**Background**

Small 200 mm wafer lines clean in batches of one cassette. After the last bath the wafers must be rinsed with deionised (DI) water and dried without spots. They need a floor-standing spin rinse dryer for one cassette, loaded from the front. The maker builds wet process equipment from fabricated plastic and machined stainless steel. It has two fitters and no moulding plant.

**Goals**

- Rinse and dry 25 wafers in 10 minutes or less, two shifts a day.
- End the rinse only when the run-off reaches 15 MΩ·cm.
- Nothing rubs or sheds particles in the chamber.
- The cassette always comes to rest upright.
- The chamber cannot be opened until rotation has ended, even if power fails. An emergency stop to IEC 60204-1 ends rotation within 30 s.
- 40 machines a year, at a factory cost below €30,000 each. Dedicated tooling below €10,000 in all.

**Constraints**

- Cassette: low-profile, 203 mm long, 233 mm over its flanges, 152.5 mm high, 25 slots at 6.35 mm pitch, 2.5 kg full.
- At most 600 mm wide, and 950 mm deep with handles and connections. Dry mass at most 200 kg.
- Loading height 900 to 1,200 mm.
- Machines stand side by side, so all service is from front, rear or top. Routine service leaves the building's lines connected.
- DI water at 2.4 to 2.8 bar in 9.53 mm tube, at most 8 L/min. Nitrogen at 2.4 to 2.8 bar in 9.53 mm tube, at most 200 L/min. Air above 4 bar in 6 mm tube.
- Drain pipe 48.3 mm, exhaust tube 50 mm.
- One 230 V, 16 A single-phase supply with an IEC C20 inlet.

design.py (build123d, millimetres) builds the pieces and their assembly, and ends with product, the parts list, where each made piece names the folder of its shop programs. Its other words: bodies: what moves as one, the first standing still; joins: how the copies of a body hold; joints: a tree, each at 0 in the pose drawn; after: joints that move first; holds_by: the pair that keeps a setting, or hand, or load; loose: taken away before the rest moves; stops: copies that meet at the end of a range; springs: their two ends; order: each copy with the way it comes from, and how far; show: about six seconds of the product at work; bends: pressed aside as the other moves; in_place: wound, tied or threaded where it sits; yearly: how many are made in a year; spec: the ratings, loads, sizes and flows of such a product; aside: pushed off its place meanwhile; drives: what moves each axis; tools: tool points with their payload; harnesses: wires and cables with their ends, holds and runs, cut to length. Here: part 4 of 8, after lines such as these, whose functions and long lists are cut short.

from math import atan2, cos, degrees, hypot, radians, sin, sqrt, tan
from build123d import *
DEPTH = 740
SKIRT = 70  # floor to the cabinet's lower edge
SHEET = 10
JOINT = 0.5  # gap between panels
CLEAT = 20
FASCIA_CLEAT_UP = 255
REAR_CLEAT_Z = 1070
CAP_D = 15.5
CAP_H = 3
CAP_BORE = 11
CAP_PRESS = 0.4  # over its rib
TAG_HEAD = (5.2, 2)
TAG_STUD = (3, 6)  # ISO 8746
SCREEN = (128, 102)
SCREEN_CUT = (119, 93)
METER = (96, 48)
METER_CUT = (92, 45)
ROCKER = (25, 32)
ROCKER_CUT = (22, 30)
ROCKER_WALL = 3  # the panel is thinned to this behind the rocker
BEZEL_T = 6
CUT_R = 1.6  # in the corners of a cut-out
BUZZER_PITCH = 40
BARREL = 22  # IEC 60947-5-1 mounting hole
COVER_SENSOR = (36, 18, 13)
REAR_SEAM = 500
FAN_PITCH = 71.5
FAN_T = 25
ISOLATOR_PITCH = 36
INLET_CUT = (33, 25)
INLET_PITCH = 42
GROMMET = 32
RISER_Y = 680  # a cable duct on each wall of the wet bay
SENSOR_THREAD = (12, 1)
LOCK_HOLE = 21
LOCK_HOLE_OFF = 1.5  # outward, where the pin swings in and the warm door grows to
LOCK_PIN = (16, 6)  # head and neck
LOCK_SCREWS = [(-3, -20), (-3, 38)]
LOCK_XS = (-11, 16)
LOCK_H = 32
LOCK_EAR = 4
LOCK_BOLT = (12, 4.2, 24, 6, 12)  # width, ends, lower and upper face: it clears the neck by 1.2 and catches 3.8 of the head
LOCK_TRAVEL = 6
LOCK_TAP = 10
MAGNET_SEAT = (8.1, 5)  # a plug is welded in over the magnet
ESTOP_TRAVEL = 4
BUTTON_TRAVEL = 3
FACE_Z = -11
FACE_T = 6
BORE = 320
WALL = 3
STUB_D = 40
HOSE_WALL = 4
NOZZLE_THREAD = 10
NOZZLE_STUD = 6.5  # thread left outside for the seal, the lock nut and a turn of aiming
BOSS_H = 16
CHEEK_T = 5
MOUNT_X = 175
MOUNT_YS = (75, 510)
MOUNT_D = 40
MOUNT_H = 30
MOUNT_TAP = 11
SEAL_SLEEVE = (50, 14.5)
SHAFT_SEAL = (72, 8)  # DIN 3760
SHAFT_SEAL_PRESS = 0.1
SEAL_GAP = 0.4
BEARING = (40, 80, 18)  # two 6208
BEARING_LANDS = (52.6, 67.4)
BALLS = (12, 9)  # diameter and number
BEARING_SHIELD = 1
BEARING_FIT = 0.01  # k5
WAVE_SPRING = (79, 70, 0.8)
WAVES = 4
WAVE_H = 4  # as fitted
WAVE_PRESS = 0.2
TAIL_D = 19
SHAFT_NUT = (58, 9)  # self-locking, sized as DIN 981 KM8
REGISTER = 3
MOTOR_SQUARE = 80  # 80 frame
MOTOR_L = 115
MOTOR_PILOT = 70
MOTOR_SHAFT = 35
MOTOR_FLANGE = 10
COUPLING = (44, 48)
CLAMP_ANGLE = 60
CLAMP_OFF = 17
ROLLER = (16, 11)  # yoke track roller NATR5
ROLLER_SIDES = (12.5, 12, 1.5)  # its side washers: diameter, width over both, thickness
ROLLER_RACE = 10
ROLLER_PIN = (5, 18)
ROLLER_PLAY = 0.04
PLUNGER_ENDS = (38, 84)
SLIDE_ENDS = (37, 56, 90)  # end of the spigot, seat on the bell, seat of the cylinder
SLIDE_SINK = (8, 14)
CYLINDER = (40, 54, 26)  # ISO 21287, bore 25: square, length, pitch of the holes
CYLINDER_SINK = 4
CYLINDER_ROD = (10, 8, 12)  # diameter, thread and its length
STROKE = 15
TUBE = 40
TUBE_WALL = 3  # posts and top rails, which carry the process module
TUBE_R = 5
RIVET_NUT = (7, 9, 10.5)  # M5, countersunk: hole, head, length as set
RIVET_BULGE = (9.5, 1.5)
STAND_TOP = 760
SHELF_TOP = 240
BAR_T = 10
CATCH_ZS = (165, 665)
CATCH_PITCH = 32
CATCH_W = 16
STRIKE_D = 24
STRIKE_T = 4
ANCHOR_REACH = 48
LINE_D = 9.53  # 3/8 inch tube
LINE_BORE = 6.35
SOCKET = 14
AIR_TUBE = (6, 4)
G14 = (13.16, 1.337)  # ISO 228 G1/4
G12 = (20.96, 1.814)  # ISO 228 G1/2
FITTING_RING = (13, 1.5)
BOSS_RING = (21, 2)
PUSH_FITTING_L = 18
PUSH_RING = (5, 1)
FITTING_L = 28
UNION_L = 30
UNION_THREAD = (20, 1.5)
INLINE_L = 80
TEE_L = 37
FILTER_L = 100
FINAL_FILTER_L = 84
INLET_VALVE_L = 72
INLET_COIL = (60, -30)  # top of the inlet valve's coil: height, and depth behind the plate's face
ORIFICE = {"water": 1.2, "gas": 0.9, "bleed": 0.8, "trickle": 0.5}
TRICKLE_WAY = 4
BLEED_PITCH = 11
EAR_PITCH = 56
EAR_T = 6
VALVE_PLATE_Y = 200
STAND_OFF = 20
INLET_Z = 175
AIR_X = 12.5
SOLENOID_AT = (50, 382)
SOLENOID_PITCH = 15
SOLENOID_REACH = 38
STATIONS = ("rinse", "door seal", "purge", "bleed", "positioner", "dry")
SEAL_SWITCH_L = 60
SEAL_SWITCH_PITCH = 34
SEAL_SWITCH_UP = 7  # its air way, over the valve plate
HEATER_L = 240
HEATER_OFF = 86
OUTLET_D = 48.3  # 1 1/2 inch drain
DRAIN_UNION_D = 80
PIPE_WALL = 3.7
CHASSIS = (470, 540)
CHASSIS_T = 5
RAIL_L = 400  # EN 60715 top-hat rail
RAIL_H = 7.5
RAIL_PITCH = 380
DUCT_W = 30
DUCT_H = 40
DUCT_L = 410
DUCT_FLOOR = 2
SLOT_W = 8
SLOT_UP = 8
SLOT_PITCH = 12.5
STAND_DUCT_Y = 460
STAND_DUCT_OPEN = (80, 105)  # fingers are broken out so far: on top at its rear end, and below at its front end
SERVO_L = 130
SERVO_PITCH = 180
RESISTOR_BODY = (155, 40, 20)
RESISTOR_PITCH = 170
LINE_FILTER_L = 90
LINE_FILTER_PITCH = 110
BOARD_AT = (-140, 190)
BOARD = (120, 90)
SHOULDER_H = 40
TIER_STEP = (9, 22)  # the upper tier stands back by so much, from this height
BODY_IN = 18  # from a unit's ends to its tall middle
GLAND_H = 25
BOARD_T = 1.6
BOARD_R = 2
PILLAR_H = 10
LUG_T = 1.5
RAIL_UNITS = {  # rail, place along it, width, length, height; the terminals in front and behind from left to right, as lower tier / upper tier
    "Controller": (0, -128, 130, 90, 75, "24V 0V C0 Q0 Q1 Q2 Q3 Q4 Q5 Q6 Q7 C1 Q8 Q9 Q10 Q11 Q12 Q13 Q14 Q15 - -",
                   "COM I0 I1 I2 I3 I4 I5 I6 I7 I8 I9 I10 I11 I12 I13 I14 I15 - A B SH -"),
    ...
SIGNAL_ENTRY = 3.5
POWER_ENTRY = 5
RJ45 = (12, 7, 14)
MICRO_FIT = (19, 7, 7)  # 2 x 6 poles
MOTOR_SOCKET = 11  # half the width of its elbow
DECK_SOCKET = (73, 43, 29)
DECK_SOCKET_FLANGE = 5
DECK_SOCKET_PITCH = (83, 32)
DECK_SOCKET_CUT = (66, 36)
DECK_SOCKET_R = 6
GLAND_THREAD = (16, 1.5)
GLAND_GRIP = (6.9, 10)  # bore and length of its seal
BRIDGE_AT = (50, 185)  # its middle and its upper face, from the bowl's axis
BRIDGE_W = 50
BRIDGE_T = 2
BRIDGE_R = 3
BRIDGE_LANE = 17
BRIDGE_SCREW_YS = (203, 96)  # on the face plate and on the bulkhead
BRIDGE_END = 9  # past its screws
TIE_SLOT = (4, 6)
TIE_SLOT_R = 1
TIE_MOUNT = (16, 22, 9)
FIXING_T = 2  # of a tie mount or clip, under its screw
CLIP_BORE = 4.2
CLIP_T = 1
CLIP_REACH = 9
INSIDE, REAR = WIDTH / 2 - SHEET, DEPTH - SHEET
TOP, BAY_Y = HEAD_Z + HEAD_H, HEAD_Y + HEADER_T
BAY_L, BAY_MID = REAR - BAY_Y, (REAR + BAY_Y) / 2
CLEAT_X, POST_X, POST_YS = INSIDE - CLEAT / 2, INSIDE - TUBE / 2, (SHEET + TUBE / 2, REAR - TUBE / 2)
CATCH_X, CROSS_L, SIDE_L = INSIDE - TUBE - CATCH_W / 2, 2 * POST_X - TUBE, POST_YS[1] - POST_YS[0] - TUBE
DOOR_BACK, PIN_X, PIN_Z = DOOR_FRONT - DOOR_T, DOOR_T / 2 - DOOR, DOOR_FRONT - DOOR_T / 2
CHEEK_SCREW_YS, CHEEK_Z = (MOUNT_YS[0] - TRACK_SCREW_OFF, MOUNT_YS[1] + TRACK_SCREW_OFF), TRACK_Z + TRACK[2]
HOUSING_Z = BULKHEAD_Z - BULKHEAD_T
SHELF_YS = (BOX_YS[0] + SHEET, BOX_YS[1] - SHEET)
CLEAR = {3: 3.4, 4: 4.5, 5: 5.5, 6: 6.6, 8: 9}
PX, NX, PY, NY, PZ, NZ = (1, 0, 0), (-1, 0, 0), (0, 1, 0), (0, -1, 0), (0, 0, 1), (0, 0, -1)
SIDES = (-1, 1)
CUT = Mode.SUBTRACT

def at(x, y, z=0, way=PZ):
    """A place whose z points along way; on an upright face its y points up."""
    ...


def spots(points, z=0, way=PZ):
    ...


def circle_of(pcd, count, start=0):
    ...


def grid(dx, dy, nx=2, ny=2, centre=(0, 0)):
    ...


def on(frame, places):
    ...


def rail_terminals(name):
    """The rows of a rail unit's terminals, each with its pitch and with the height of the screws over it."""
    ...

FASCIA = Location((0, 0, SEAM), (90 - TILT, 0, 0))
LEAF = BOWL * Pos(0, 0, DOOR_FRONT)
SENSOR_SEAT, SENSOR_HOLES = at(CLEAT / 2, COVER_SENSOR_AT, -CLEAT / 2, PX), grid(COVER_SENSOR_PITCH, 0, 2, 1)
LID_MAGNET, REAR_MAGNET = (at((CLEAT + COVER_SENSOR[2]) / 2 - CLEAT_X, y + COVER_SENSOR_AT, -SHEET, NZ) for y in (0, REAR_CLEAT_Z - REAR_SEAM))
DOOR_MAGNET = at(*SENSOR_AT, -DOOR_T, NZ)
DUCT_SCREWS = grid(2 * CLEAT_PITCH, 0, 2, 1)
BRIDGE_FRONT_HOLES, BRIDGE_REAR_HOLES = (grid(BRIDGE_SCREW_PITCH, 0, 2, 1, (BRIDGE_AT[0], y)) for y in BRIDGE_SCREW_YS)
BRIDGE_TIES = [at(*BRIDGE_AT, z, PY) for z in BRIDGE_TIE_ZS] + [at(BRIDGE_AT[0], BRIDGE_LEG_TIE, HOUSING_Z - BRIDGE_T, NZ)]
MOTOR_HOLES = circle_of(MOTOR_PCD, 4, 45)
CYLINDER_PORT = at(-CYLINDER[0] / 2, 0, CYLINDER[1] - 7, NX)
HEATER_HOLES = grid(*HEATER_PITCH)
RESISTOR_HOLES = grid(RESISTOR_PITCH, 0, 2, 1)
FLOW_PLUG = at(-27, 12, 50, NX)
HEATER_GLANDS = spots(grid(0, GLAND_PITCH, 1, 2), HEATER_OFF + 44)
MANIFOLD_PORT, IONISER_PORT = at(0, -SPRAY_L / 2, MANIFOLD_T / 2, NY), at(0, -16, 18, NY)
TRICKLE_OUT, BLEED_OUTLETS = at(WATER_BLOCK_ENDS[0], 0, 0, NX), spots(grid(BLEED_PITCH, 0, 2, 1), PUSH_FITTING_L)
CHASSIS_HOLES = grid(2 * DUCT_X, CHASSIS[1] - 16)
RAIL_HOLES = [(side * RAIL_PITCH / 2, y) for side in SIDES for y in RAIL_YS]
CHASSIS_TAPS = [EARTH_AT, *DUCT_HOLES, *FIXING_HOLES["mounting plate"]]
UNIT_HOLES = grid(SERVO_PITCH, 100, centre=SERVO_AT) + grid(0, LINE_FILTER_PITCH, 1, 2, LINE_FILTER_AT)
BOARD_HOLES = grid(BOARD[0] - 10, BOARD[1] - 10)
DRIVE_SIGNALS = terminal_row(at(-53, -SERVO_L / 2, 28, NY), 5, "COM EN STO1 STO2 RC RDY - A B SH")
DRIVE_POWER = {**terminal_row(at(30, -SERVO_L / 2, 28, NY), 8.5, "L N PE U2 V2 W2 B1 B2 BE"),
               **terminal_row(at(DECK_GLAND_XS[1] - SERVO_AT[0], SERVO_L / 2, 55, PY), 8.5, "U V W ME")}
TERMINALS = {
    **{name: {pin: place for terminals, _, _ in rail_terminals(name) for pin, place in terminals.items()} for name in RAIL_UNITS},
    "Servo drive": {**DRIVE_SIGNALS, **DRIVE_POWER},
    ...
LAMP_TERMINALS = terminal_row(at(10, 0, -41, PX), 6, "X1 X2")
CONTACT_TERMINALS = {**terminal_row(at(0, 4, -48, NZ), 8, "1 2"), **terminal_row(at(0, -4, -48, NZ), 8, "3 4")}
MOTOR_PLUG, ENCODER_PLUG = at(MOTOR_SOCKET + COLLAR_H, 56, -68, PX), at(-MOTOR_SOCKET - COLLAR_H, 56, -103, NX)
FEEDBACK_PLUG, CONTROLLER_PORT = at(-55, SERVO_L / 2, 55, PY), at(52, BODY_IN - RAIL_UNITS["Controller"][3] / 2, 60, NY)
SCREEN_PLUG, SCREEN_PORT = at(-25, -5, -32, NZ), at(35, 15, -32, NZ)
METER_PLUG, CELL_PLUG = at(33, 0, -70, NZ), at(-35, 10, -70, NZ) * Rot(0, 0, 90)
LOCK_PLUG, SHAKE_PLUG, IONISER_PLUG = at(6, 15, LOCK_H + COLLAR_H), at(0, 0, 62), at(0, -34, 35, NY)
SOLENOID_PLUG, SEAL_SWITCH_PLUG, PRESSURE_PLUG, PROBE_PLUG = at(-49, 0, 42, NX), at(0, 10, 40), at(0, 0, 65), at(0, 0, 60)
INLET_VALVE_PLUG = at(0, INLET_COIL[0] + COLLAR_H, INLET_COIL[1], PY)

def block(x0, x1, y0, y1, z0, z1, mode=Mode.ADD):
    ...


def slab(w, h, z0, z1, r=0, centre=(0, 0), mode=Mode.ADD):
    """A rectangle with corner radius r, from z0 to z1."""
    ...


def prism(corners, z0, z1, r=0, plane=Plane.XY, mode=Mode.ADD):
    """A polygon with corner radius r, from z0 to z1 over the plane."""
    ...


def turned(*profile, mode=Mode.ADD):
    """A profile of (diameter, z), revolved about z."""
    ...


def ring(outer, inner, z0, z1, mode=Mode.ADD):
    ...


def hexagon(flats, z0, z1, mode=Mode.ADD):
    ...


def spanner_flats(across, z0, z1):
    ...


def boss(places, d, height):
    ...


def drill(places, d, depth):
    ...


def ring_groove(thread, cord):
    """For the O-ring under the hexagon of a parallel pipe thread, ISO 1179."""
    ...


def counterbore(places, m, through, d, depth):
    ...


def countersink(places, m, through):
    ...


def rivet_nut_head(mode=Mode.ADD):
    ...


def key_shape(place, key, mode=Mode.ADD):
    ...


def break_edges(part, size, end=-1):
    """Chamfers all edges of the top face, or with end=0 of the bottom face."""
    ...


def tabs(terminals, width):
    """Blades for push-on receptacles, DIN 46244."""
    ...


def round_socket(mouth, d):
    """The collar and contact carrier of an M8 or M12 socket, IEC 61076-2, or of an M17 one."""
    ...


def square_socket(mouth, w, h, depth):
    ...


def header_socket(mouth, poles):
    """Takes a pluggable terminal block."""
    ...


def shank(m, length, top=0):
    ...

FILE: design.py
def make_shaft_seal():
    """Its lip points toward the bowl."""
    d, h, lip = SHAFT_SEAL[0] + SHAFT_SEAL_PRESS, SHAFT_SEAL[1], SEAL_SLEEVE[0]
    with BuildPart() as part:
        turned((d, 0), (d, h), (d - 3, h), (d - 3, 2), (lip + 4, 2), (lip + 2, h - 1), (lip, h - 1), (lip, h - 2), (lip + 2, 0))
    return part.part


def make_nut(m, flats, height):
    with BuildPart() as part:
        hexagon(flats, 0, height)
        drill([at(0, 0, height)], m, height)
    return part.part


def make_lock_nut(m, flats, height, overall):
    with BuildPart() as part:
        hexagon(flats, 0, height)
        turned((0, height), (0.94 * flats, height), (0.8 * flats, overall), (0, overall))
        drill([at(0, 0, overall)], m, overall)
    return part.part


def make_rivet_nut(wall):
    """As set: its shank bulges behind the tube's wall."""
    with BuildPart() as part:
        rivet_nut_head()
        ring(RIVET_NUT[0], 0, -RIVET_NUT[2], 0)
        ring(RIVET_BULGE[0], 0, -wall - RIVET_BULGE[1], -wall)
        drill([at(0, 0)], 5, RIVET_NUT[2])
        drill([at(0, 0)], CLEAR[5], wall + RIVET_BULGE[1])
    return part.part


def make_o_ring(bore, cord):
    with BuildPart() as part:
        Torus((bore + cord) / 2, cord / 2)
    return part.part


def make_key(key):
    with BuildPart() as part:
        key_shape(Pos(), key)
    return part.part


def make_dowel(d, length):
    with BuildPart() as part:
        ring(d, 0, 0, length)
        chamfer(part.edges().filter_by(GeomType.CIRCLE), 0.1 * d)
    return part.part


def make_inner_ring():
    """With its balls and their cage."""
    pcd, middle = sum(BEARING[:2]) / 2, BEARING[2] / 2
    with BuildPart() as part:
        ring(BEARING_LANDS[0], BEARING[0], 0, BEARING[2])
        with Locations(*spots(circle_of(pcd, BALLS[1]), middle)):
            Sphere(BALLS[0] / 2)
        ring(pcd + 4, pcd - 4, middle - 1, middle + 1)
    return part.part


def make_outer_ring():
    """With its raceway and two seals."""
    with BuildPart() as part:
        ring(BEARING[1], BEARING_LANDS[0] + 2 * SEAL_GAP, 0, BEARING[2])
        ring(BEARING_LANDS[1], 0, BEARING_SHIELD, BEARING[2] - BEARING_SHIELD, CUT)
        with Locations((0, 0, BEARING[2] / 2)):
            Torus(sum(BEARING[:2]) / 4, BALLS[0] / 2 + BEARING_FIT, mode=CUT)
    return part.part


def make_shaft_nut():
    d, h = SHAFT_NUT
    with BuildPart() as part:
        turned((BEARING[0], 0), (d - 8, 0), (d, -2), (d, -h), (BEARING[0], -h))
        with PolarLocations(d / 2, 4):
            Box(5, 6, 2 * h, mode=CUT)
    return part.part


def make_wave_spring():
    """Its crests press on the planes z = 0 and z = WAVE_H."""
    outer, inner, t = WAVE_SPRING
    swing, count = (WAVE_H - t) / 2 + WAVE_PRESS, 8 * WAVES
    heights = [(WAVE_H - t) / 2 + swing * cos(radians(360 * WAVES * k / count)) for k in range(count)]
    with BuildPart() as part:
        with BuildLine(mode=Mode.PRIVATE):
            rims = [Spline(*[(x, y, z) for (x, y), z in zip(circle_of(d, count), heights)], periodic=True) for d in (outer, inner)]
        extrude(Face.make_surface_from_curves(*rims), t, dir=PZ)
    return part.part


def make_earth_lug():
    with BuildPart() as part:
        ring(10, 5.3, 0, LUG_T)
        block(4, 11, -2, 2, 0, LUG_T)
        boss([at(10, 0, 3, PX)], 6, 12)
    return part.part


def make_tag_stud():
    (d, length), (head, height) = TAG_STUD, TAG_HEAD
    r = (head ** 2 / 4 + height ** 2) / (2 * height)
    with BuildPart() as part:
        with Locations((0, 0, height - r)):
            Sphere(r)
        split(bisect_by=Plane.XY)
        turned((0, 0), (d + 0.1, 0), (d + 0.1, 1 - length), (d - 0.4, -length), (0, -length))  # over its ridges
    return part.part


def make_screw_cap():
    with BuildPart() as part:
        turned((0, CAP_H), (CAP_D - 1.4, CAP_H), (CAP_D, CAP_H - 0.7), (CAP_D, 0), (CAP_BORE, 0), (CAP_BORE, -1.4), (CAP_BORE + CAP_PRESS, -1.4),
               (CAP_BORE + CAP_PRESS, -1.7), (CAP_BORE - 0.6, -2.6), (0, -2.6))
    return part.part


def make_levelling_foot():
    with BuildPart() as part:
        turned((0, 0), (58, 0), (58, 6), (24, 16), (12, 16), (12, 100), (0, 100))
        hexagon(17, 16, 24)
        with BuildSketch():  # lug for a floor anchor
            SlotCenterPoint((0, ANCHOR_REACH / 2), (0, ANCHOR_REACH), 30)
        extrude(amount=4)
        drill([at(0, ANCHOR_REACH, 4)], 13, 4)
    return part.part


def make_tube_plug():
    inner = TUBE - 2 * TUBE_WALL
    with BuildPart() as part:
        slab(TUBE, TUBE, 0, 4, TUBE_R)
        slab(inner, inner, -14, 0, TUBE_R - TUBE_WALL)
        slab(inner - 5, inner - 5, -14, 0, mode=CUT)
    return part.part

def make_shock_mount():
    with BuildPart() as part:
        turned((0, -BAR_T), (8, -BAR_T), (8, 0), (MOUNT_D, 0), (MOUNT_D, MOUNT_H), (0, MOUNT_H))
        drill([at(0, 0, MOUNT_H)], 8, MOUNT_TAP)
    return part.part


def make_magnet_catch():
    """z = 0 lies on the post; the poles point to +x."""
    reach = TUBE / 2 - STRIKE_T
    with BuildPart() as part:
        block(-8, 8, -22, 22, 0, 3)
        block(-8, reach, -11, 11, 0, CATCH_W)
        drill(spots(grid(0, CATCH_PITCH, 1, 2), 3), CLEAR[3], 3)
    return part.part


def make_strike():
    with BuildPart() as part:
        slab(CATCH_W - 2, STRIKE_D, -STRIKE_T, 0, 2)
        countersink([at(0, 0)], 3, STRIKE_T)
    return part.part


# ================================================================ bought units of the drive and the bowl
def make_motor_case():
    with BuildPart() as part:
        slab(MOTOR_SQUARE, MOTOR_SQUARE, 25 - MOTOR_L, 0, 6)
        for corner in grid(MOTOR_SQUARE, MOTOR_SQUARE):
            slab(28, 28, -MOTOR_L, -MOTOR_FLANGE, 5, corner, CUT)
        ring(72, 0, -MOTOR_L, 25 - MOTOR_L)  # encoder
        ring(MOTOR_PILOT - 0.03, 0, 0, REGISTER)
        drill(spots(MOTOR_HOLES), CLEAR[5], MOTOR_FLANGE)
        drill([at(0, 0, REGISTER)], TAIL_D + 0.1, 80 + REGISTER)
        for mouth in (MOTOR_PLUG, ENCODER_PLUG):  # angled sockets, turned to opposite sides
            _, y, z = mouth.position
            block(-MOTOR_SOCKET, MOTOR_SOCKET, 30, y + MOTOR_SOCKET, z - MOTOR_SOCKET, z + MOTOR_SOCKET)
            round_socket(mouth, 17)
    return part.part


def make_motor_shaft():
    with BuildPart() as part:
        ring(TAIL_D, 0, -80, MOTOR_SHAFT)
        break_edges(part, 1)
    return part.part


def make_coupling():
    d, half = COUPLING[0], COUPLING[1] / 2
    with BuildPart() as part:
        ring(d, TAIL_D, -half, half)
        for side in SIDES:
            ring(d + 1, d - 8, side * 6, side * 9, CUT)  # disc packs
        drill([Rot(0, 0, CLAMP_ANGLE) * at(0, d / 2, side * CLAMP_OFF, PY) for side in SIDES], 7, 5)
    return part.part


def make_stop_cylinder():
    """z = 0 is the face from which its rod comes down."""
    square, length, pitch = CYLINDER
    with BuildPart() as part:
        slab(square, square, 0, length, 5)
        counterbore(spots(grid(pitch, pitch), length), 4, length, SLIDE_SINK[0], CYLINDER_SINK)
        drill([at(0, 0, 0, NZ)], CYLINDER_ROD[0] + 0.1, 2 * STROKE)
        drill([CYLINDER_PORT], 5, 5)
        for side in SIDES:  # a groove with a reed switch for each end of the stroke
            block(square / 2 - 4, square / 2, side * 2, side * 7, 0, length, CUT)
            block(square / 2 - 4, square / 2 + 1, side * 2, side * 7, length / 2 + side * STROKE / 2 - 11, length / 2 + side * STROKE / 2 + 11)
    return part.part


def make_cylinder_rod():
    d, m, length = CYLINDER_ROD
    with BuildPart() as part:
        ring(d, 0, 0, SLIDE_ENDS[2] - PLUNGER_ENDS[1] + 2 * STROKE)
        shank(m, length)
        spanner_flats(d - 1, 0, 5)
    return part.part


def roller_core(play=0, mode=Mode.ADD):
    d, wide, t = ROLLER_SIDES
    ring(ROLLER_RACE + play, 0, -wide / 2, wide / 2, mode)
    for side in SIDES:
        ring(d + play, 0, side * (wide / 2 - t - play), side * wide / 2, mode)


def make_roller_inner_ring():
    """With its needles and side washers."""
    with BuildPart() as part:
        roller_core()
        drill([at(0, 0, ROLLER_SIDES[1] / 2)], ROLLER_PIN[0], ROLLER_SIDES[1])
    return part.part


def make_cam_roller():
    with BuildPart() as part:
        ring(ROLLER[0], 0, -ROLLER[1] / 2, ROLLER[1] / 2)
        roller_core(ROLLER_PLAY, CUT)
    return part.part


def make_vibration_switch():
    with BuildPart() as part:
        shank(8, 8)
        hexagon(22, 0, 10)
        turned((0, 10), (21, 10), (21, 48), (12, 52), (0, 52))
        round_socket(SHAKE_PLUG, 12)
    return part.part


def make_nozzle(orifice):
    """On the bench it is turned until its slot lies along the manifold, and held by its hexagon while the lock nut is drawn down on the thread seal."""
    with BuildPart() as part:
        ring(8, 0, -NOZZLE_THREAD, NOZZLE_STUD)
        hexagon(10, NOZZLE_STUD, 11)
        turned((0, 11), (9, 11), (9, 13), (6, 15), (0, 15))
        drill([at(0, 0, -NOZZLE_THREAD, NZ)], 4, NOZZLE_THREAD + 11)
        drill([at(0, 0, 15)], orifice, 5)
        block(-0.7, 0.7, -5, 5, 13.5, 15, CUT)
    return part.part


def make_bowl_heater():
    """A pad on the shell, centred on +x, with its thermostat."""
    r = BORE / 2 + WALL
    with BuildPart() as part:
        with BuildSketch(Plane.XZ.rotated((0, 0, -35))):
            with Locations((r + 1, 0)):
                Rectangle(2, 220)
        revolve(axis=Axis.Z, revolution_arc=70)
        block(r + 1, r + 12, -12, 12, -105, -75)
    return part.part


def make_static_eliminator():
    """Nitrogen sweeps its needle all through the cycle: it keeps the rinse out, and blows the ions into the cassette."""
    tip = -BOSS_H - 2
    with BuildPart() as part:
        turned((0, tip), (8, tip), (G12[0], 2 - BOSS_H), (G12[0], 0), (26, 0), (26, 10), (38, 10), (38, 52), (34, 55), (0, 55))
        hexagon(30, 0, 10)
        ring_groove(G12[0], BOSS_RING[1])
        boss([IONISER_PLUG * Pos(0, 0, -18)], 12, 18)
        round_socket(IONISER_PLUG, 12)
        boss([IONISER_PORT], 10, PUSH_FITTING_L)
        turned((0, tip), (4, tip), (4, tip + 2), (8, tip + 6), (8, 22), (2, 22), (2, tip + 7), (0.4, tip + 3), (0, tip + 3), mode=CUT)
        drill([IONISER_PORT * Pos(0, 0, PUSH_FITTING_L)], 2.5, PUSH_FITTING_L + 13)
    return part.part


def make_door_sensor():
    with BuildPart() as part:
        ring(SENSOR_THREAD[0], 0, -40, DOOR_BACK - FACE_Z - 2)
        hexagon(17, -FACE_T - 4, -FACE_T)
    return part.part


def make_guard_lock():
    """z = 0 lies on the back of the face plate, and the door's pin enters along z. A spring shoots the bolt, and a solenoid draws it toward +y."""
    wide, _, end, low, high = LOCK_BOLT
    with BuildPart() as part:
        block(*LOCK_XS, LOCK_SCREWS[0][1] - 6, LOCK_SCREWS[1][1] + 6, 0, LOCK_EAR)
        block(*LOCK_XS, LOCK_SCREWS[0][1] + 6, LOCK_SCREWS[1][1] - 6, 0, LOCK_H)
        drill(spots(LOCK_SCREWS, LOCK_EAR), CLEAR[5], LOCK_EAR)
        drill([at(LOCK_HOLE_OFF, 0, 0, NZ)], LOCK_HOLE, 2 * high)
        block(-wide / 2 - 0.05, wide / 2 + 0.05, 0, end + LOCK_TRAVEL, low - 0.05, high + 0.05, CUT)
        round_socket(LOCK_PLUG, 12)
    return part.part


def make_lock_bolt():
    wide, *ends = LOCK_BOLT
    with BuildPart() as part:
        block(-wide / 2, wide / 2, *ends)
    return part.part


def make_lock_pin():
    """z = 0 lies on the door's back. Its cone pushes the bolt aside, which then drops in behind the head."""
    (d, neck), head = LOCK_PIN, DOOR_BACK - FACE_Z + FACE_T + LOCK_BOLT[4] + JOINT
    with BuildPart() as part:
        turned((0, 0), (10, 0), (10, head - 8), (neck, head - 8), (neck, head), (d, head), (d, head + 2), (4, head + 10), (0, head + 10))
        hexagon(13, 0, 5)
        shank(8, LOCK_TAP - 1)
    return part.part


def make_cover_sensor():
    length, width, height = COVER_SENSOR
    with BuildPart() as part:
        slab(length, width, 0, height, 2)
        drill(spots(SENSOR_HOLES, height), CLEAR[4], height)
    return part.part


def make_door_buffer():
    with BuildPart() as part:
        ring(10, 0, 0, DOOR_BACK - FACE_Z)
        break_edges(part, 1)
        shank(5, FACE_T)
    return part.part


# ================================================================ bought units for water, gas and air
def tube_end(mouth, length, d=LINE_D):
    """A union nut with the socket for a tube, reaching back by length from its mouth."""
    boss([mouth * Pos(0, 0, -length)], d + 6, length)
    boss([mouth * Pos(0, 0, -16)], d + 10.5, 16)
    drill([mouth], d, SOCKET)


def ears(pitch=EAR_PITCH):
    slab(pitch + 12, 20, 0, EAR_T, 3)
    drill(spots(grid(pitch, 0, 2, 1), EAR_T), CLEAR[5], EAR_T)


def inline_body(d=LINE_D):
    """A body on two ears, with a tube end below and above."""
    ears()
    slab(38, 40, 0, 2 * STAND_OFF, 3)
    for mouth in (at(0, INLINE_L / 2, STAND_OFF, PY), at(0, -INLINE_L / 2, STAND_OFF, NY)):
        tube_end(mouth, 22, d)


def pipe_nipple():
    ring(G14[0], 0, -9, 0)
    hexagon(19, 0, 7)
    ring_groove(G14[0], FITTING_RING[1])


def make_regulator(d):
    with BuildPart() as part:
        inline_body(d)
        drill([at(0, INLINE_L / 2, STAND_OFF, PY)], d * LINE_BORE / LINE_D, INLINE_L)
        turned((0, 40), (36, 40), (26, 58), (26, 62), (34, 62), (34, 82), (30, 85), (0, 85))
        boss([at(-16, 13, 28, NX)], 10, 20)  # gauge
        boss([at(-51, 13, 18)], 36, 24)
        drill([at(-51, 13, 42)], 32, 2)
    return part.part


def make_solenoid_bank():
    inlet = at(AIR_X - SOLENOID_AT[0], -SOLENOID_REACH, STAND_OFF, NY)
    with BuildPart() as part:
        ears(2 * EAR_PITCH)
        slab(98, 56, 0, 28, 2)
        for station, (x, y) in zip(STATIONS, grid(SOLENOID_PITCH, 0, len(STATIONS), 1)):
            slab(SOLENOID_PITCH - 1, 62, 28, 56, 1.5, (x, y - 5))
            boss([at(x, SOLENOID_REACH, STAND_OFF, NY)], 9, 12)
            if station == "door seal":  # its own regulator, set to 2 bar
                slab(SOLENOID_PITCH - 1, 40, 56, 72, 1.5, (x, y))
                boss([at(x, y, 72)], 12, 14)
        boss([inlet * Pos(0, 0, -12)], 12, 12)
        drill([inlet], AIR_TUBE[0], SOCKET)
        boss([at(SOLENOID_AT[0] - AIR_X, -26, 14, NY)], 14, 28)  # silencer
        block(-49, -44, -24, 24, 28, 56)  # end plate with the D-sub socket
        square_socket(SOLENOID_PLUG, 25, 8, 4)
    return part.part


def make_seal_switch():
    """The air for the door seal passes through it."""
    with BuildPart() as part:
        ears(SEAL_SWITCH_PITCH)
        slab(20, 44, 0, 30, 2)
        boss([at(0, -SEAL_SWITCH_L / 2, SEAL_SWITCH_UP, PY)], 9, SEAL_SWITCH_L)
        drill([at(0, SEAL_SWITCH_L / 2, SEAL_SWITCH_UP, PY)], 2.5, SEAL_SWITCH_L)
        round_socket(SEAL_SWITCH_PLUG, 8)
    return part.part


def make_gas_filter():
    with BuildPart() as part:
        turned((0, -32), (30, -32), (2 * STAND_OFF, -26), (2 * STAND_OFF, 26), (30, 32), (0, 32))
        for mouth in (at(0, 0, FILTER_L / 2), at(0, 0, -FILTER_L / 2, NZ)):
            tube_end(mouth, 20)
        drill([at(0, 0, FILTER_L / 2)], LINE_BORE, FILTER_L)
    return part.part


def make_filter_clamp():
    with BuildPart() as part:
        ears()
        for grow, mode in ((3, Mode.ADD), (0, CUT)):
            with BuildSketch(Plane.XZ):
                with Locations((0, STAND_OFF)):
                    Circle(STAND_OFF + grow)
                    Rectangle(2 * (STAND_OFF + grow), STAND_OFF, align=(Align.CENTER, Align.MAX))
            extrude(amount=10, both=True, mode=mode)
        split(bisect_by=Plane.XY)
    return part.part


def make_gallery_plug():
    with BuildPart() as part:
        pipe_nipple()
    return part.part


def make_bleed_restrictor():
    """One outlet feeds the shaft seal's purge, and one the static eliminator."""
    with BuildPart() as part:
        pipe_nipple()
        slab(BLEED_PITCH + 10, 10, 7, PUSH_FITTING_L, 4)
        boss(BLEED_OUTLETS, 10, PUSH_FITTING_L)
        drill([at(0, 0, -9, NZ)], LINE_BORE, 22)
        slab(BLEED_PITCH + 3, 3, 11, 14, mode=CUT)
        mouths = on(Pos(0, 0, PUSH_FITTING_L), BLEED_OUTLETS)
        drill(mouths, 2.5, PUSH_FITTING_L + 2)
        drill(mouths, ORIFICE["bleed"], PUSH_FITTING_L + 5)
    return part.part


def make_trickle_restrictor():
    with BuildPart() as part:
        pipe_nipple()
        ring(10, 0, 7, PUSH_FITTING_L)
        drill([at(0, 0, -9, NZ)], TRICKLE_WAY, 10)
        drill([at(0, 0, PUSH_FITTING_L)], 2.5, PUSH_FITTING_L - 3)
        drill([at(0, 0, PUSH_FITTING_L)], ORIFICE["trickle"], PUSH_FITTING_L)
    return part.part


def make_final_filter():
    with BuildPart() as part:
        pipe_nipple()
        turned((0, 7), (18, 7), (36, 14), (36, FINAL_FILTER_L - 24), (18, FINAL_FILTER_L - 18), (0, FINAL_FILTER_L - 18))
        tube_end(at(0, 0, FINAL_FILTER_L), 20)
        drill([at(0, 0, FINAL_FILTER_L)], LINE_BORE, FINAL_FILTER_L + 9)
    return part.part


def make_inlet_valve():
    """Its neck passes out through the utility plate, so that no water joint in the cabinet lies ahead of it."""
    with BuildPart() as part:
        slab(40, 40, 22 - INLET_VALVE_L, -SHEET, 3)
        ring(UNION_THREAD[0], 0, -SHEET, SHEET)
        boss([at(0, *INLET_COIL, NY)], 32, INLET_COIL[0] - 20)
        for mouth in (at(0, 0, FITTING_L), at(0, 0, -INLET_VALVE_L, NZ)):
            tube_end(mouth, 22)
        drill([at(0, 0, FITTING_L)], LINE_BORE, FITTING_L + INLET_VALVE_L)
        round_socket(INLET_VALVE_PLUG, 12)
    return part.part


def make_flow_switch():
    """It hangs by its ears under the drain box's floor. The rinse water makes it, and the trickle alone does not."""
    drop = SHELF_TOP - INLET_Z
    mouths = [at(0, INLINE_L / 2, drop, PY), at(0, -INLINE_L / 2, drop, NY)]
    with BuildPart() as part:
        ears()
        slab(30, 40, 0, drop + 15, 3)
        for mouth in mouths:
            tube_end(mouth, 22)
        drill(mouths[:1], LINE_BORE, INLINE_L)
        boss([FLOW_PLUG * Pos(0, 0, -12)], 10, 12)
        round_socket(FLOW_PLUG, 8)
    return part.part


def make_pressure_switch():
    with BuildPart() as part:
        pipe_nipple()
        turned((0, 7), (28, 7), (28, 45), (20, 55), (0, 55))
        drill([at(0, 0, -9, NZ)], 3, 14)
        round_socket(PRESSURE_PLUG, 12)
    return part.part


def make_tube_fitting():
    with BuildPart() as part:
        pipe_nipple()
        tube_end(at(0, 0, FITTING_L), 22)
        drill([at(0, 0, FITTING_L)], LINE_BORE, FITTING_L + 9)
    return part.part


def make_purge_tee():
    mouths = [at(0, TEE_L, 0, PY), at(0, -TEE_L, 0, NY), at(TEE_L, 0, 0, PX)]
    with BuildPart() as part:
        Box(22, 22, 22)
        for mouth in mouths:
            tube_end(mouth, TEE_L - 10)
        drill(mouths[:1], LINE_BORE, 2 * TEE_L)
        drill(mouths[2:], 6, TEE_L)
    return part.part


def make_bulkhead_union(thread, d):
    with BuildPart() as part:
        ring(thread, 0, -UNION_L, 0)
        hexagon(thread + 5, 0, 7)
        tube_end(at(0, 0, FITTING_L), 22, d)
        drill([at(0, 0, -UNION_L, NZ)], d, SOCKET)
        drill([at(0, 0, FITTING_L)], d * LINE_BORE / LINE_D, FITTING_L + UNION_L)
    return part.part


def make_push_fitting():
    with BuildPart() as part:
        ring(5, 0, -4, 0)
        hexagon(10, 0, 12)
        ring_groove(*PUSH_RING)
        ring(8, 0, 12, PUSH_FITTING_L)
        drill([at(0, 0, PUSH_FITTING_L)], 2.5, PUSH_FITTING_L + 4)
    return part.part


def make_gas_heater():
    with BuildPart() as part:
        for y in sorted({y for x, y in HEATER_HOLES}):
            slab(72, 20, 0, 4, 3, (0, y))
            slab(24, 20, 4, HEATER_OFF, centre=(0, y))
        boss([at(0, 25 - HEATER_L / 2, HEATER_OFF, PY)], 44, HEATER_L - 50)
        slab(32, 56, HEATER_OFF, HEATER_OFF + 44, 3)  # terminal box
        drill(HEATER_GLANDS, GLAND_THREAD[0], 10)
        for mouth in (at(0, HEATER_L / 2, HEATER_OFF, PY), at(0, -HEATER_L / 2, HEATER_OFF, NY)):
            tube_end(mouth, 26)
        drill([at(0, HEATER_L / 2, HEATER_OFF, PY)], LINE_BORE, HEATER_L)
        drill(spots(HEATER_HOLES, 4), CLEAR[5], 4)
    return part.part


def make_hose_clamp():
    d = STUB_D + 2 * HOSE_WALL
    with BuildPart() as part:
        ring(d + 1.6, d, -4.5, 4.5)
        boss([at(-11, d / 2 + 4.6, 0, PX)], 9, 22)
    return part.part


def make_probe():
    with BuildPart() as part:
        turned((0, -55), (13, -55), (13, -12), (G12[0], -12), (G12[0], 0), (22, 0), (22, 50), (0, 50))
        round_socket(PROBE_PLUG, 12)
        hexagon(30, 0, 10)
        ring_groove(G12[0], BOSS_RING[1])
    return part.part


def make_drain_union():
    with BuildPart() as part:
        turned((OUTLET_D, -22), (62, -22), (62, -4), (DRAIN_UNION_D, -4), (DRAIN_UNION_D, 22), (62, 22), (62, 42), (OUTLET_D, 42), (OUTLET_D, 20),
               (OUTLET_D - 2 * PIPE_WALL, 20), (OUTLET_D - 2 * PIPE_WALL, 0), (OUTLET_D, 0))
    return part.part


def make_leak_sensor():
    with BuildPart() as part:
        turned((0, 0), (30, 0), (30, 9), (24, 13), (0, 13))
    return part.part


# ================================================================ bought instruments and controls; z = 0 is the face of their panel
def panel_body(cut, depth, top, back=-SHEET):
    """The body behind a bezel, with a sprung catch on each side."""
    half = cut[0] / 2
    slab(cut[0] - 0.4, cut[1] - 0.4, -depth, top, 1.6)
    prism([(-half - 0.6, back), (-half + 0.2, back - 6), (half - 0.2, back - 6), (half + 0.6, back)], -6, 6, plane=Plane.XZ)


def make_screen_case():
    with BuildPart() as part:
        slab(*SCREEN, -BEZEL_T, -2, 1.5)
        slab(SCREEN[0] - 8, SCREEN[1], -2, -1, 1.5)  # the bezel rises in two steps
        slab(SCREEN[0] - 12, SCREEN[1] - 4, -1, 0, 2)
        panel_body(SCREEN_CUT, 32, -BEZEL_T)
        slab(111, 82, -2.5, 0, 2, mode=CUT)
        header_socket(SCREEN_PLUG, 2)
        square_socket(SCREEN_PORT, *RJ45)
    return part.part


def make_screen_glass():
    with BuildPart() as part:
        slab(109, 80, -2.5, 0, 1.5)
        slab(95, 54, -1, 0, centre=(0, 4.5), mode=CUT)
    return part.part


def meter_window(z0, z1, mode=Mode.ADD):
    prism([(-39.5, -10.5), (-17, -10.5), (-17, -14), (21.5, -14), (21.5, 14), (-39.5, 14)], z0, z1, 1.5, mode=mode)


def make_meter_case():
    keys = ([(29, 6), (40, 15), (40, 18), (29, 18)], [(26.5, -6), (38.5, -6), (38.5, 5), (35, 5)],
            [(25.5, -14), (34, -20), (34, -17.5), (39.5, -17.5), (39.5, -10.5), (34, -10.5), (34, -8)])
    with BuildPart() as part:
        slab(*METER, -BEZEL_T, 0, 1.5)
        panel_body(METER_CUT, 70, -BEZEL_T)
        slab(88, 41, -1.5, 0, 1, mode=CUT)
        meter_window(-3, 0, CUT)
        for key in keys:
            prism(key, -1.5, 0, 0.8)
        header_socket(METER_PLUG, 4)
        header_socket(CELL_PLUG, 5)
    return part.part


def make_meter_glass():
    with BuildPart() as part:
        meter_window(-3, -1.8)
    return part.part


def make_rocker_case():
    with BuildPart() as part:
        slab(*ROCKER, 0, 2.5, 1)
        break_edges(part, 0.8)
        panel_body(ROCKER_CUT, 24, 0, -ROCKER_WALL)
        slab(18.2, 25, -8, 2.5, mode=CUT)
        drill([at(10.2, 0, 0, PX)], 3.1, 20.4)
        tabs(TERMINALS["Power switch"], 4.8)
    return part.part


def make_rocker():
    with BuildPart() as part:
        prism([(-11, -3), (11, -3), (11, 3), (0, 4), (-11, 7)], -9, 9, plane=Plane.YZ)
        boss([at(-10.1, 0, 0, PX)], 3, 20.2)
        boss([at(0, -4, 4)], 5, 2)  # pilot light
    return part.part


def make_lamp():
    with BuildPart() as part:
        turned((0, -48), (20, -48), (20, -24), (BARREL, -24), (BARREL, 0), (29.5, 0), (29.5, 6), (28, 8), (25, 8), (25, 13), (0, 13))
        fillet(part.edges().group_by(Axis.Z)[-1], 2.5)
        slab(20, 10, -48, -34, 1)  # spring terminals, entered from the side
        drill(LAMP_TERMINALS.values(), SIGNAL_ENTRY, 1)
    return part.part


def make_buzzer():
    with BuildPart() as part:
        slab(BUZZER_PITCH + 8, 9, 0, 2, 4)
        ring(30, 0, 0, 16)
        drill([at(0, 0, 0, NZ)], 24, 2)
        drill(spots(grid(BUZZER_PITCH, 0, 2, 1), 2), CLEAR[3], 2)
        tabs(TERMINALS["Buzzer"], 2.8)
    return part.part


def make_button_bezel():
    with BuildPart() as part:
        floor = 7 - BUTTON_TRAVEL
        turned((0, -20), (BARREL, -20), (BARREL, 0), (30, 0), (30, 10), (28, 12.5), (24.2, 12.5), (24.2, floor), (10.1, floor), (10.1, -16), (0, -16))
    return part.part


def make_button():
    with BuildPart() as part:
        turned((0, -12), (10, -12), (10, 7), (24, 7), (24, 13), (22, 14), (0, 13.4))
    return part.part


def make_stop_guard():
    with BuildPart() as part:
        floor = 30 - ESTOP_TRAVEL
        turned((0, -20), (BARREL, -20), (BARREL, 0), (42, 0), (42, 14), (48, 22), (48, 42), (47, 43), (43, 43), (43, floor), (16.1, floor), (16.1, -10), (0, -10))
    return part.part


def make_stop_mushroom():
    with BuildPart() as part:
        turned((0, 0), (16, 0), (16, 30), (37, 30), (38, 31), (38, 41), (35, 44), (18, 46), (16, 45), (0, 45.5))
        with BuildSketch(Plane.XY.offset(44)):  # ribs for twisting it free
            for start in (20, 140, 260):
                SlotArc(Edge.make_circle(13, start_angle=start, end_angle=start + 75), 2.5)
        extrude(amount=2, dir=PZ)
        drill(spots(circle_of(38.6, 36), 46), 1.6, 10)  # knurled rim
    return part.part


def make_contact_block():
    with BuildPart() as part:
        slab(36, 30, -48, 0, 3)
        drill([at(0, 0)], BARREL, 16)
        drill(CONTACT_TERMINALS.values(), SIGNAL_ENTRY, 1)
    return part.part


# ================================================================ electrical bay
def make_chassis():
    with BuildPart() as part:
        slab(*CHASSIS, -CHASSIS_T, 0, 5)
        drill(spots(CHASSIS_HOLES), CLEAR[5], CHASSIS_T)
        drill(spots(RAIL_HOLES + UNIT_HOLES), 4, CHASSIS_T)
        drill(on(Pos(*BOARD_AT), spots(BOARD_HOLES)), 3, CHASSIS_T)
        drill(spots(CHASSIS_TAPS), 5, CHASSIS_T)
    return part.part


def make_interface_board():
    with BuildPart() as part:
        slab(*BOARD, 0, BOARD_T, BOARD_R)
        drill(spots(BOARD_HOLES, BOARD_T), 3.2, BOARD_T)
    return part.part


def make_board_pillar():
    with BuildPart() as part:
        hexagon(5.5, 0, PILLAR_H)
        shank(3, 5)
        drill([at(0, 0, PILLAR_H)], 3, 7)
    return part.part


def make_din_rail():
    half = [(13.5, 0), (13.5, RAIL_H - 1), (17.5, RAIL_H - 1), (17.5, RAIL_H), (12.5, RAIL_H), (12.5, 1)]
    with BuildPart() as part:
        prism(half + [(-y, z) for y, z in reversed(half)], -RAIL_L / 2, RAIL_L / 2, plane=Plane.YZ)
        drill(spots(grid(RAIL_PITCH, 0, 2, 1), 1), CLEAR[4], 1)
    return part.part


def along_duct(half, length=DUCT_L):
    prism(half + [(-y, z) for y, z in reversed(half)], -length / 2, length / 2, plane=Plane.YZ)


def make_wire_duct(openings=(), length=DUCT_L, height=DUCT_H):
    """A slotted channel with a neck for its cover. Fingers are broken out at each opening: side, from, to."""
    y, z = DUCT_W / 2, height
    with BuildPart() as part:
        along_duct([(y, 0), (y, z - 5), (y - 2, z - 4), (y - 2, z - 2), (y - 1.3, z - 2), (y - 1.3, z), (y - 3.3, z), (y - 3.3, z - 5), (y - 1.5, z - 6), (y - 1.5, DUCT_FLOOR)],
                   length)
        with Locations(*spots(duct_slots(length), z)):
            Box(SLOT_W, DUCT_W, 2 * (z - SLOT_UP), mode=CUT)
        for side, x0, x1 in openings:
            block(x0, x1, 0, side * y, SLOT_UP, z, CUT)
        drill(spots(DUCT_SCREWS, DUCT_FLOOR), CLEAR[5], DUCT_FLOOR)
    return part.part


def duct_slots(length=DUCT_L):
    return grid(SLOT_PITCH, 0, 2 * int(length / 2 / SLOT_PITCH) - 1, 1)


def make_side_duct(branches, length=DUCT_L):
    """Opened where the cross ducts branch off toward +y."""
    return make_wire_duct([(1, x - DUCT_W / 2, x + DUCT_W / 2) for x in branches], length)


def make_stand_duct():
    return make_wire_duct([(side, side * (DUCT_L / 2 - length), side * DUCT_L / 2) for side, length in zip((1, -1), STAND_DUCT_OPEN)])


def make_duct_cover():
    y, z = DUCT_W / 2, DUCT_H
    with BuildPart() as part:
        along_duct([(y, z + 1.5), (y, z - 3.8), (y - 1.2, z - 3.8), (y - 1.8, z - 2), (y - 1.3, z - 2), (y - 1.3, z)])
    return part.part


def make_cable_clip():
    """The origin lies under its screw, and the loop toward +x."""
    loop = at(CLIP_REACH, -5, CLIP_BORE / 2 + CLIP_T, PY)
    with BuildPart() as part:
        block(-6, CLIP_REACH - 2, -5, 5, 0, 2 * CLIP_T)
        boss([loop], CLIP_BORE + 2 * CLIP_T, 10)
        drill([loop * Pos(0, 0, 10)], CLIP_BORE, 10)
        drill([at(0, 0, 2 * CLIP_T)], CLEAR[5], 2 * CLIP_T)
    return part.part


def make_tie_mount():
    """A saddle over its own screw. The bundle lies on it along y, and the tie passes through it along x."""
    wide, long, high = TIE_MOUNT
    with BuildPart() as part:
        slab(wide, long, 0, high, 2)
        break_edges(part, 1)
        counterbore([at(0, 0, high)], 5, high, 10, high - FIXING_T)
        slab(wide, TIE_SLOT[1], high - 3.2, high - 1.5, mode=CUT)
    return part.part

def make_loom_bridge():
    """Carries tubes, signal cables and earth wire over the warm bowl, from the face plate to the bulkhead, each in a lane of its own between the tie slots."""
    (x, top), t, front = BRIDGE_AT, BRIDGE_T, FACE_Z - FACE_T
    head, foot = BRIDGE_SCREW_YS[0] + BRIDGE_END, BRIDGE_SCREW_YS[1] - BRIDGE_END
    inner, outer = [(top, front - t), (top - t, HOUSING_Z)], [(top - t, front), (top, HOUSING_Z - t)]
    with BuildPart() as part:
        with BuildSketch(Plane.YZ.offset(x - BRIDGE_W / 2)) as section:
            Polygon((head, front), outer[0], inner[1], (foot, HOUSING_Z), (foot, HOUSING_Z - t), outer[1], inner[0], (head, front - t), align=None)
            for corners, r in ((inner, BRIDGE_R), (outer, BRIDGE_R + t)):
                fillet([section.vertices().sort_by_distance(corner)[0] for corner in corners], r)
        extrude(amount=BRIDGE_W, dir=PX)
        drill(spots(BRIDGE_FRONT_HOLES, front) + spots(BRIDGE_REAR_HOLES, HOUSING_Z), CLEAR[5], t)
        with BuildSketch(*[Plane(tie) for tie in BRIDGE_TIES]):
            with Locations(*grid(BRIDGE_LANE, 0, 2, 1)):
                RectangleRounded(*TIE_SLOT, TIE_SLOT_R)
        extrude(amount=-t, mode=CUT)
    return part.part


def make_deck_socket(contacts):
    """A heavy-duty bulkhead housing of size 10 B with its insert and lever. z = 0 lies on the deck's underside, and the hood comes from +z."""
    long, wide, high = DECK_SOCKET
    with BuildPart() as part:
        slab(DECK_SOCKET_PITCH[0] + 10, wide, 0, DECK_SOCKET_FLANGE, 4)
        slab(long, wide, 0, high, 4)
        slab(DECK_SOCKET_CUT[0] - 2, DECK_SOCKET_CUT[1] - 2, -SHEET, 0, DECK_SOCKET_R)
        slab(long - 8, wide - 8, high - 12, high, 2, mode=CUT)
        drill(spots(grid(*DECK_SOCKET_PITCH), DECK_SOCKET_FLANGE), CLEAR[4], DECK_SOCKET_FLANGE)
        drill(spots(grid(*contacts), high - 12) + spots(grid(*contacts), -SHEET, NZ), SIGNAL_ENTRY, 3)
        block(-25, 25, wide / 2, wide / 2 + 7, 12, high - 3)  # lever
    return part.part


def make_gland():
    """As tightened on its cable."""
    with BuildPart() as part:
        turned((0, -8), (16, -8), (16, 0), (15.2, 0), (15.2, 5.5), (21.2, 5.5), (21.2, 19), (15.2, GLAND_H), (0, GLAND_H))
        hexagon(19, 0, 3.5)
        drill([at(0, 0, GLAND_H)], GLAND_GRIP[0], GLAND_GRIP[1])
        drill([at(0, 0, GLAND_H - GLAND_GRIP[1])], 10, GLAND_H + 8)
    return part.part


def make_rail_unit(name):
    """A unit that clips over the rail's lips. Wires enter both ends, in one tier or two, each under its screw."""
    rail, x, w, length, height, *ends = RAIL_UNITS[name]
    with BuildPart() as part:
        slab(w, length, -3, SHOULDER_H)
        slab(w, length - 2 * BODY_IN, SHOULDER_H, height)
        prism([(-17.5, 0), (-17.5, -1), (-16.9, -1), (-17.7, -3), (17.7, -3), (16.9, -1), (17.5, -1), (17.5, 0)], -w, w, plane=Plane.YZ, mode=CUT)
        for side, names in zip(SIDES, ends):
            if "/" in names:
                block(-w, w, side * (length / 2 - TIER_STEP[0]), side * length, TIER_STEP[1], SHOULDER_H, CUT)
        for terminals, pitch, up in rail_terminals(name):
            d = POWER_ENTRY if pitch > POWER_ENTRY + 1 else SIGNAL_ENTRY
            drill([place for entry in terminals.values() for place in (entry, entry * at(0, up, -TIER_STEP[0] / 2, PY))], d, 1)
        if name == "Controller":
            square_socket(CONTROLLER_PORT, *RJ45)
        if "breaker" in name:
            prism([(-4, height), (6, height), (11, height + 9), (6, height + 11)], 3 - w / 2, w / 2 - 3, plane=Plane.YZ)  # toggle
    return part.part


def make_servo_drive():
    with BuildPart() as part:
        slab(SERVO_PITCH + 12, SERVO_L, 0, 2, 3)
        slab(SERVO_PITCH - 16, SERVO_L, 2, 70)
        with Locations(*spots(grid(12, 0, 13, 1), 12)):  # heat sink
            Box(8, SERVO_L, 16, mode=CUT)
        drill(spots(grid(SERVO_PITCH, 100), 2), CLEAR[4], 2)
        drill(DRIVE_SIGNALS.values(), SIGNAL_ENTRY, 1)
        drill(DRIVE_POWER.values(), POWER_ENTRY, 1)
        square_socket(FEEDBACK_PLUG, *MICRO_FIT)
    return part.part


def make_braking_resistor():
    """Takes the rotor's 9 kJ at each stop."""
    length, width, height = RESISTOR_BODY
    with BuildPart() as part:
        slab(RESISTOR_PITCH + 15, width, 0, 2, 3)
        slab(length, width, 2, height)
        drill(spots(RESISTOR_HOLES, 2), CLEAR[5], 2)
    return part.part


def make_line_filter():
    with BuildPart() as part:
        slab(50, LINE_FILTER_PITCH + 12, 0, 2, 3)
        slab(50, LINE_FILTER_L, 2, SHOULDER_H, 3)
        drill(spots(grid(0, LINE_FILTER_PITCH, 1, 2), 2), CLEAR[4], 2)
        tabs(TERMINALS["Line filter"], 6.3)
    return part.part


def make_fan():
    with BuildPart() as part:
        slab(80, 80, -FAN_T, 0, 4)
        ring(76, 34, -FAN_T, 0, CUT)
        with Locations(*[Rot(0, 0, 360 * k / 7) * Pos(27, 0, -FAN_T / 2) * Rot(35, 0, 0) for k in range(7)]):
            Box(24, 1.5, 18)
        drill(spots(grid(FAN_PITCH, FAN_PITCH)), CLEAR[4], FAN_T)
    return part.part


def make_isolator():
    with BuildPart() as part:
        slab(48, 56, -55, 0, 3)
        drill(spots(grid(ISOLATOR_PITCH, ISOLATOR_PITCH)), 4, 12)
        drill([at(0, 0)], 8.1, 25)
        drill(TERMINALS["Isolator"].values(), POWER_ENTRY, 1)
    return part.part


def make_isolator_knob():
    with BuildPart() as part:
        turned((0, -25 - SHEET), (8, -25 - SHEET), (8, 1), (38, 1), (38, 8), (0, 8))
        slab(10, 38, 8, 26, 3)
    return part.part


def make_mains_inlet():
    with BuildPart() as part:
        slab(INLET_PITCH + 11, INLET_CUT[1] + 9, 0, 3, 4)
        slab(INLET_CUT[0] - 0.4, INLET_CUT[1] - 0.4, -30, 0, CUT_R)
        countersink(spots(grid(INLET_PITCH, 0, 2, 1), 3), 3, 3)
        slab(29.5, 21.5, -17, 3, 3, mode=CUT)  # IEC 60320 C20
        for pin in ((0, 4), (-6.5, -4), (6.5, -4)):
            slab(5, 2, -17, -1, centre=pin)
        tabs(TERMINALS["Mains inlet"], 6.3)
    return part.part


def make_deck_bush():
    with BuildPart() as part:
        turned((GROMMET - 4, 3), (GROMMET + 6, 3), (GROMMET + 6, 0), (GROMMET, 0), (GROMMET, -SHEET - 2), (GROMMET - 4, -SHEET - 2))
    return part.part


# ================================================================ where the repeated pieces stand
CORNERS = [(side * POST_X, y) for y in POST_YS for side in SIDES]
FEET = [Pos(x, y) * Rot(0, 0, turn) for (x, y), turn in zip(CORNERS, (-90, 90, 0, 0))]
RAIL_ZS = (SKIRT + TUBE / 2, SHELF_TOP - TUBE / 2, STAND_TOP - TUBE / 2)
RAIL_END = TUBE / 2 - POST_X
POSTS = [[Pos(-POST_X, y, STAND_TOP) * Rot(0, 180, 0), Pos(POST_X, y, SKIRT)] for y in POST_YS]
CARRIERS = ([at(RAIL_END, y, RAIL_ZS[0], PX) for y in POST_YS] + [at(RAIL_END, y, RAIL_ZS[1], PX) for y in SHELF_YS]
            + [at(RAIL_END, VALVE_PLATE_Y + SHEET + TUBE / 2, z, PX) * Rot(0, 0, 90) for z in RAIL_ZS[1:]])
SIDE_RAILS = [at(side * POST_X, POST_YS[0] + TUBE / 2, z, PY) for side in SIDES for z in RAIL_ZS]
MOUNTS = [Pos(side * MOUNT_X, y, STAND_TOP + BAR_T) for y in MOUNT_YS for side in SIDES]
CHEEK_SEATS = [Pos(side * MOUNT_X, y, CHEEK_Z + CHEEK_T) for y in CHEEK_SCREW_YS for side in SIDES]
CATCHES = [place for z in CATCH_ZS for place in (at(RAIL_END, POST_YS[0], z, PX) * Rot(0, 0, 180), at(-RAIL_END, POST_YS[0], z, NX))]
STRIKES = [at(side * CATCH_X, SHEET + STRIKE_T, z, PY) for z in CATCH_ZS for side in SIDES]
RISER_DUCTS = [at(side * (INSIDE - CLEAT), RISER_Y, REAR_CLEAT_Z, way) * Rot(0, 0, 90) for side, way in zip(SIDES, (PX, NX))]
FASCIA_CLEATS = on(FASCIA, spots(grid(2 * CLEAT_X, 0, 2, 1, (0, FASCIA_CLEAT_UP)), -SHEET))
REAR_CLEATS = [at(side * CLEAT_X, REAR, REAR_CLEAT_Z, PY) for side in SIDES]
TOP_CLEATS = [Pos(side * CLEAT_X, BAY_MID, TOP - SHEET) for side in SIDES]
CLEATS = [FASCIA_CLEATS[0], REAR_CLEATS[0], RISER_DUCTS[0] * Rot(0, 0, 90), FASCIA_CLEATS[1], TOP_CLEATS[1], RISER_DUCTS[1] * Rot(0, 0, 90)]
SENSOR_CLEATS = [TOP_CLEATS[0], REAR_CLEATS[1]]
COVER_SENSORS = [cleat * SENSOR_SEAT for cleat in SENSOR_CLEATS]
LID, REAR_COVER = Pos(0, BAY_MID, TOP), at(0, DEPTH, REAR_SEAM, PY)
MAGNETS = [seat * Pos(0, 0, -MAGNET_SEAT[1]) for seat in (LID * LID_MAGNET, REAR_COVER * REAR_MAGNET, LEAF * DOOR_MAGNET)]
STAND_DUCT = at(RAIL_END, STAND_DUCT_Y, RAIL_ZS[2], PX)
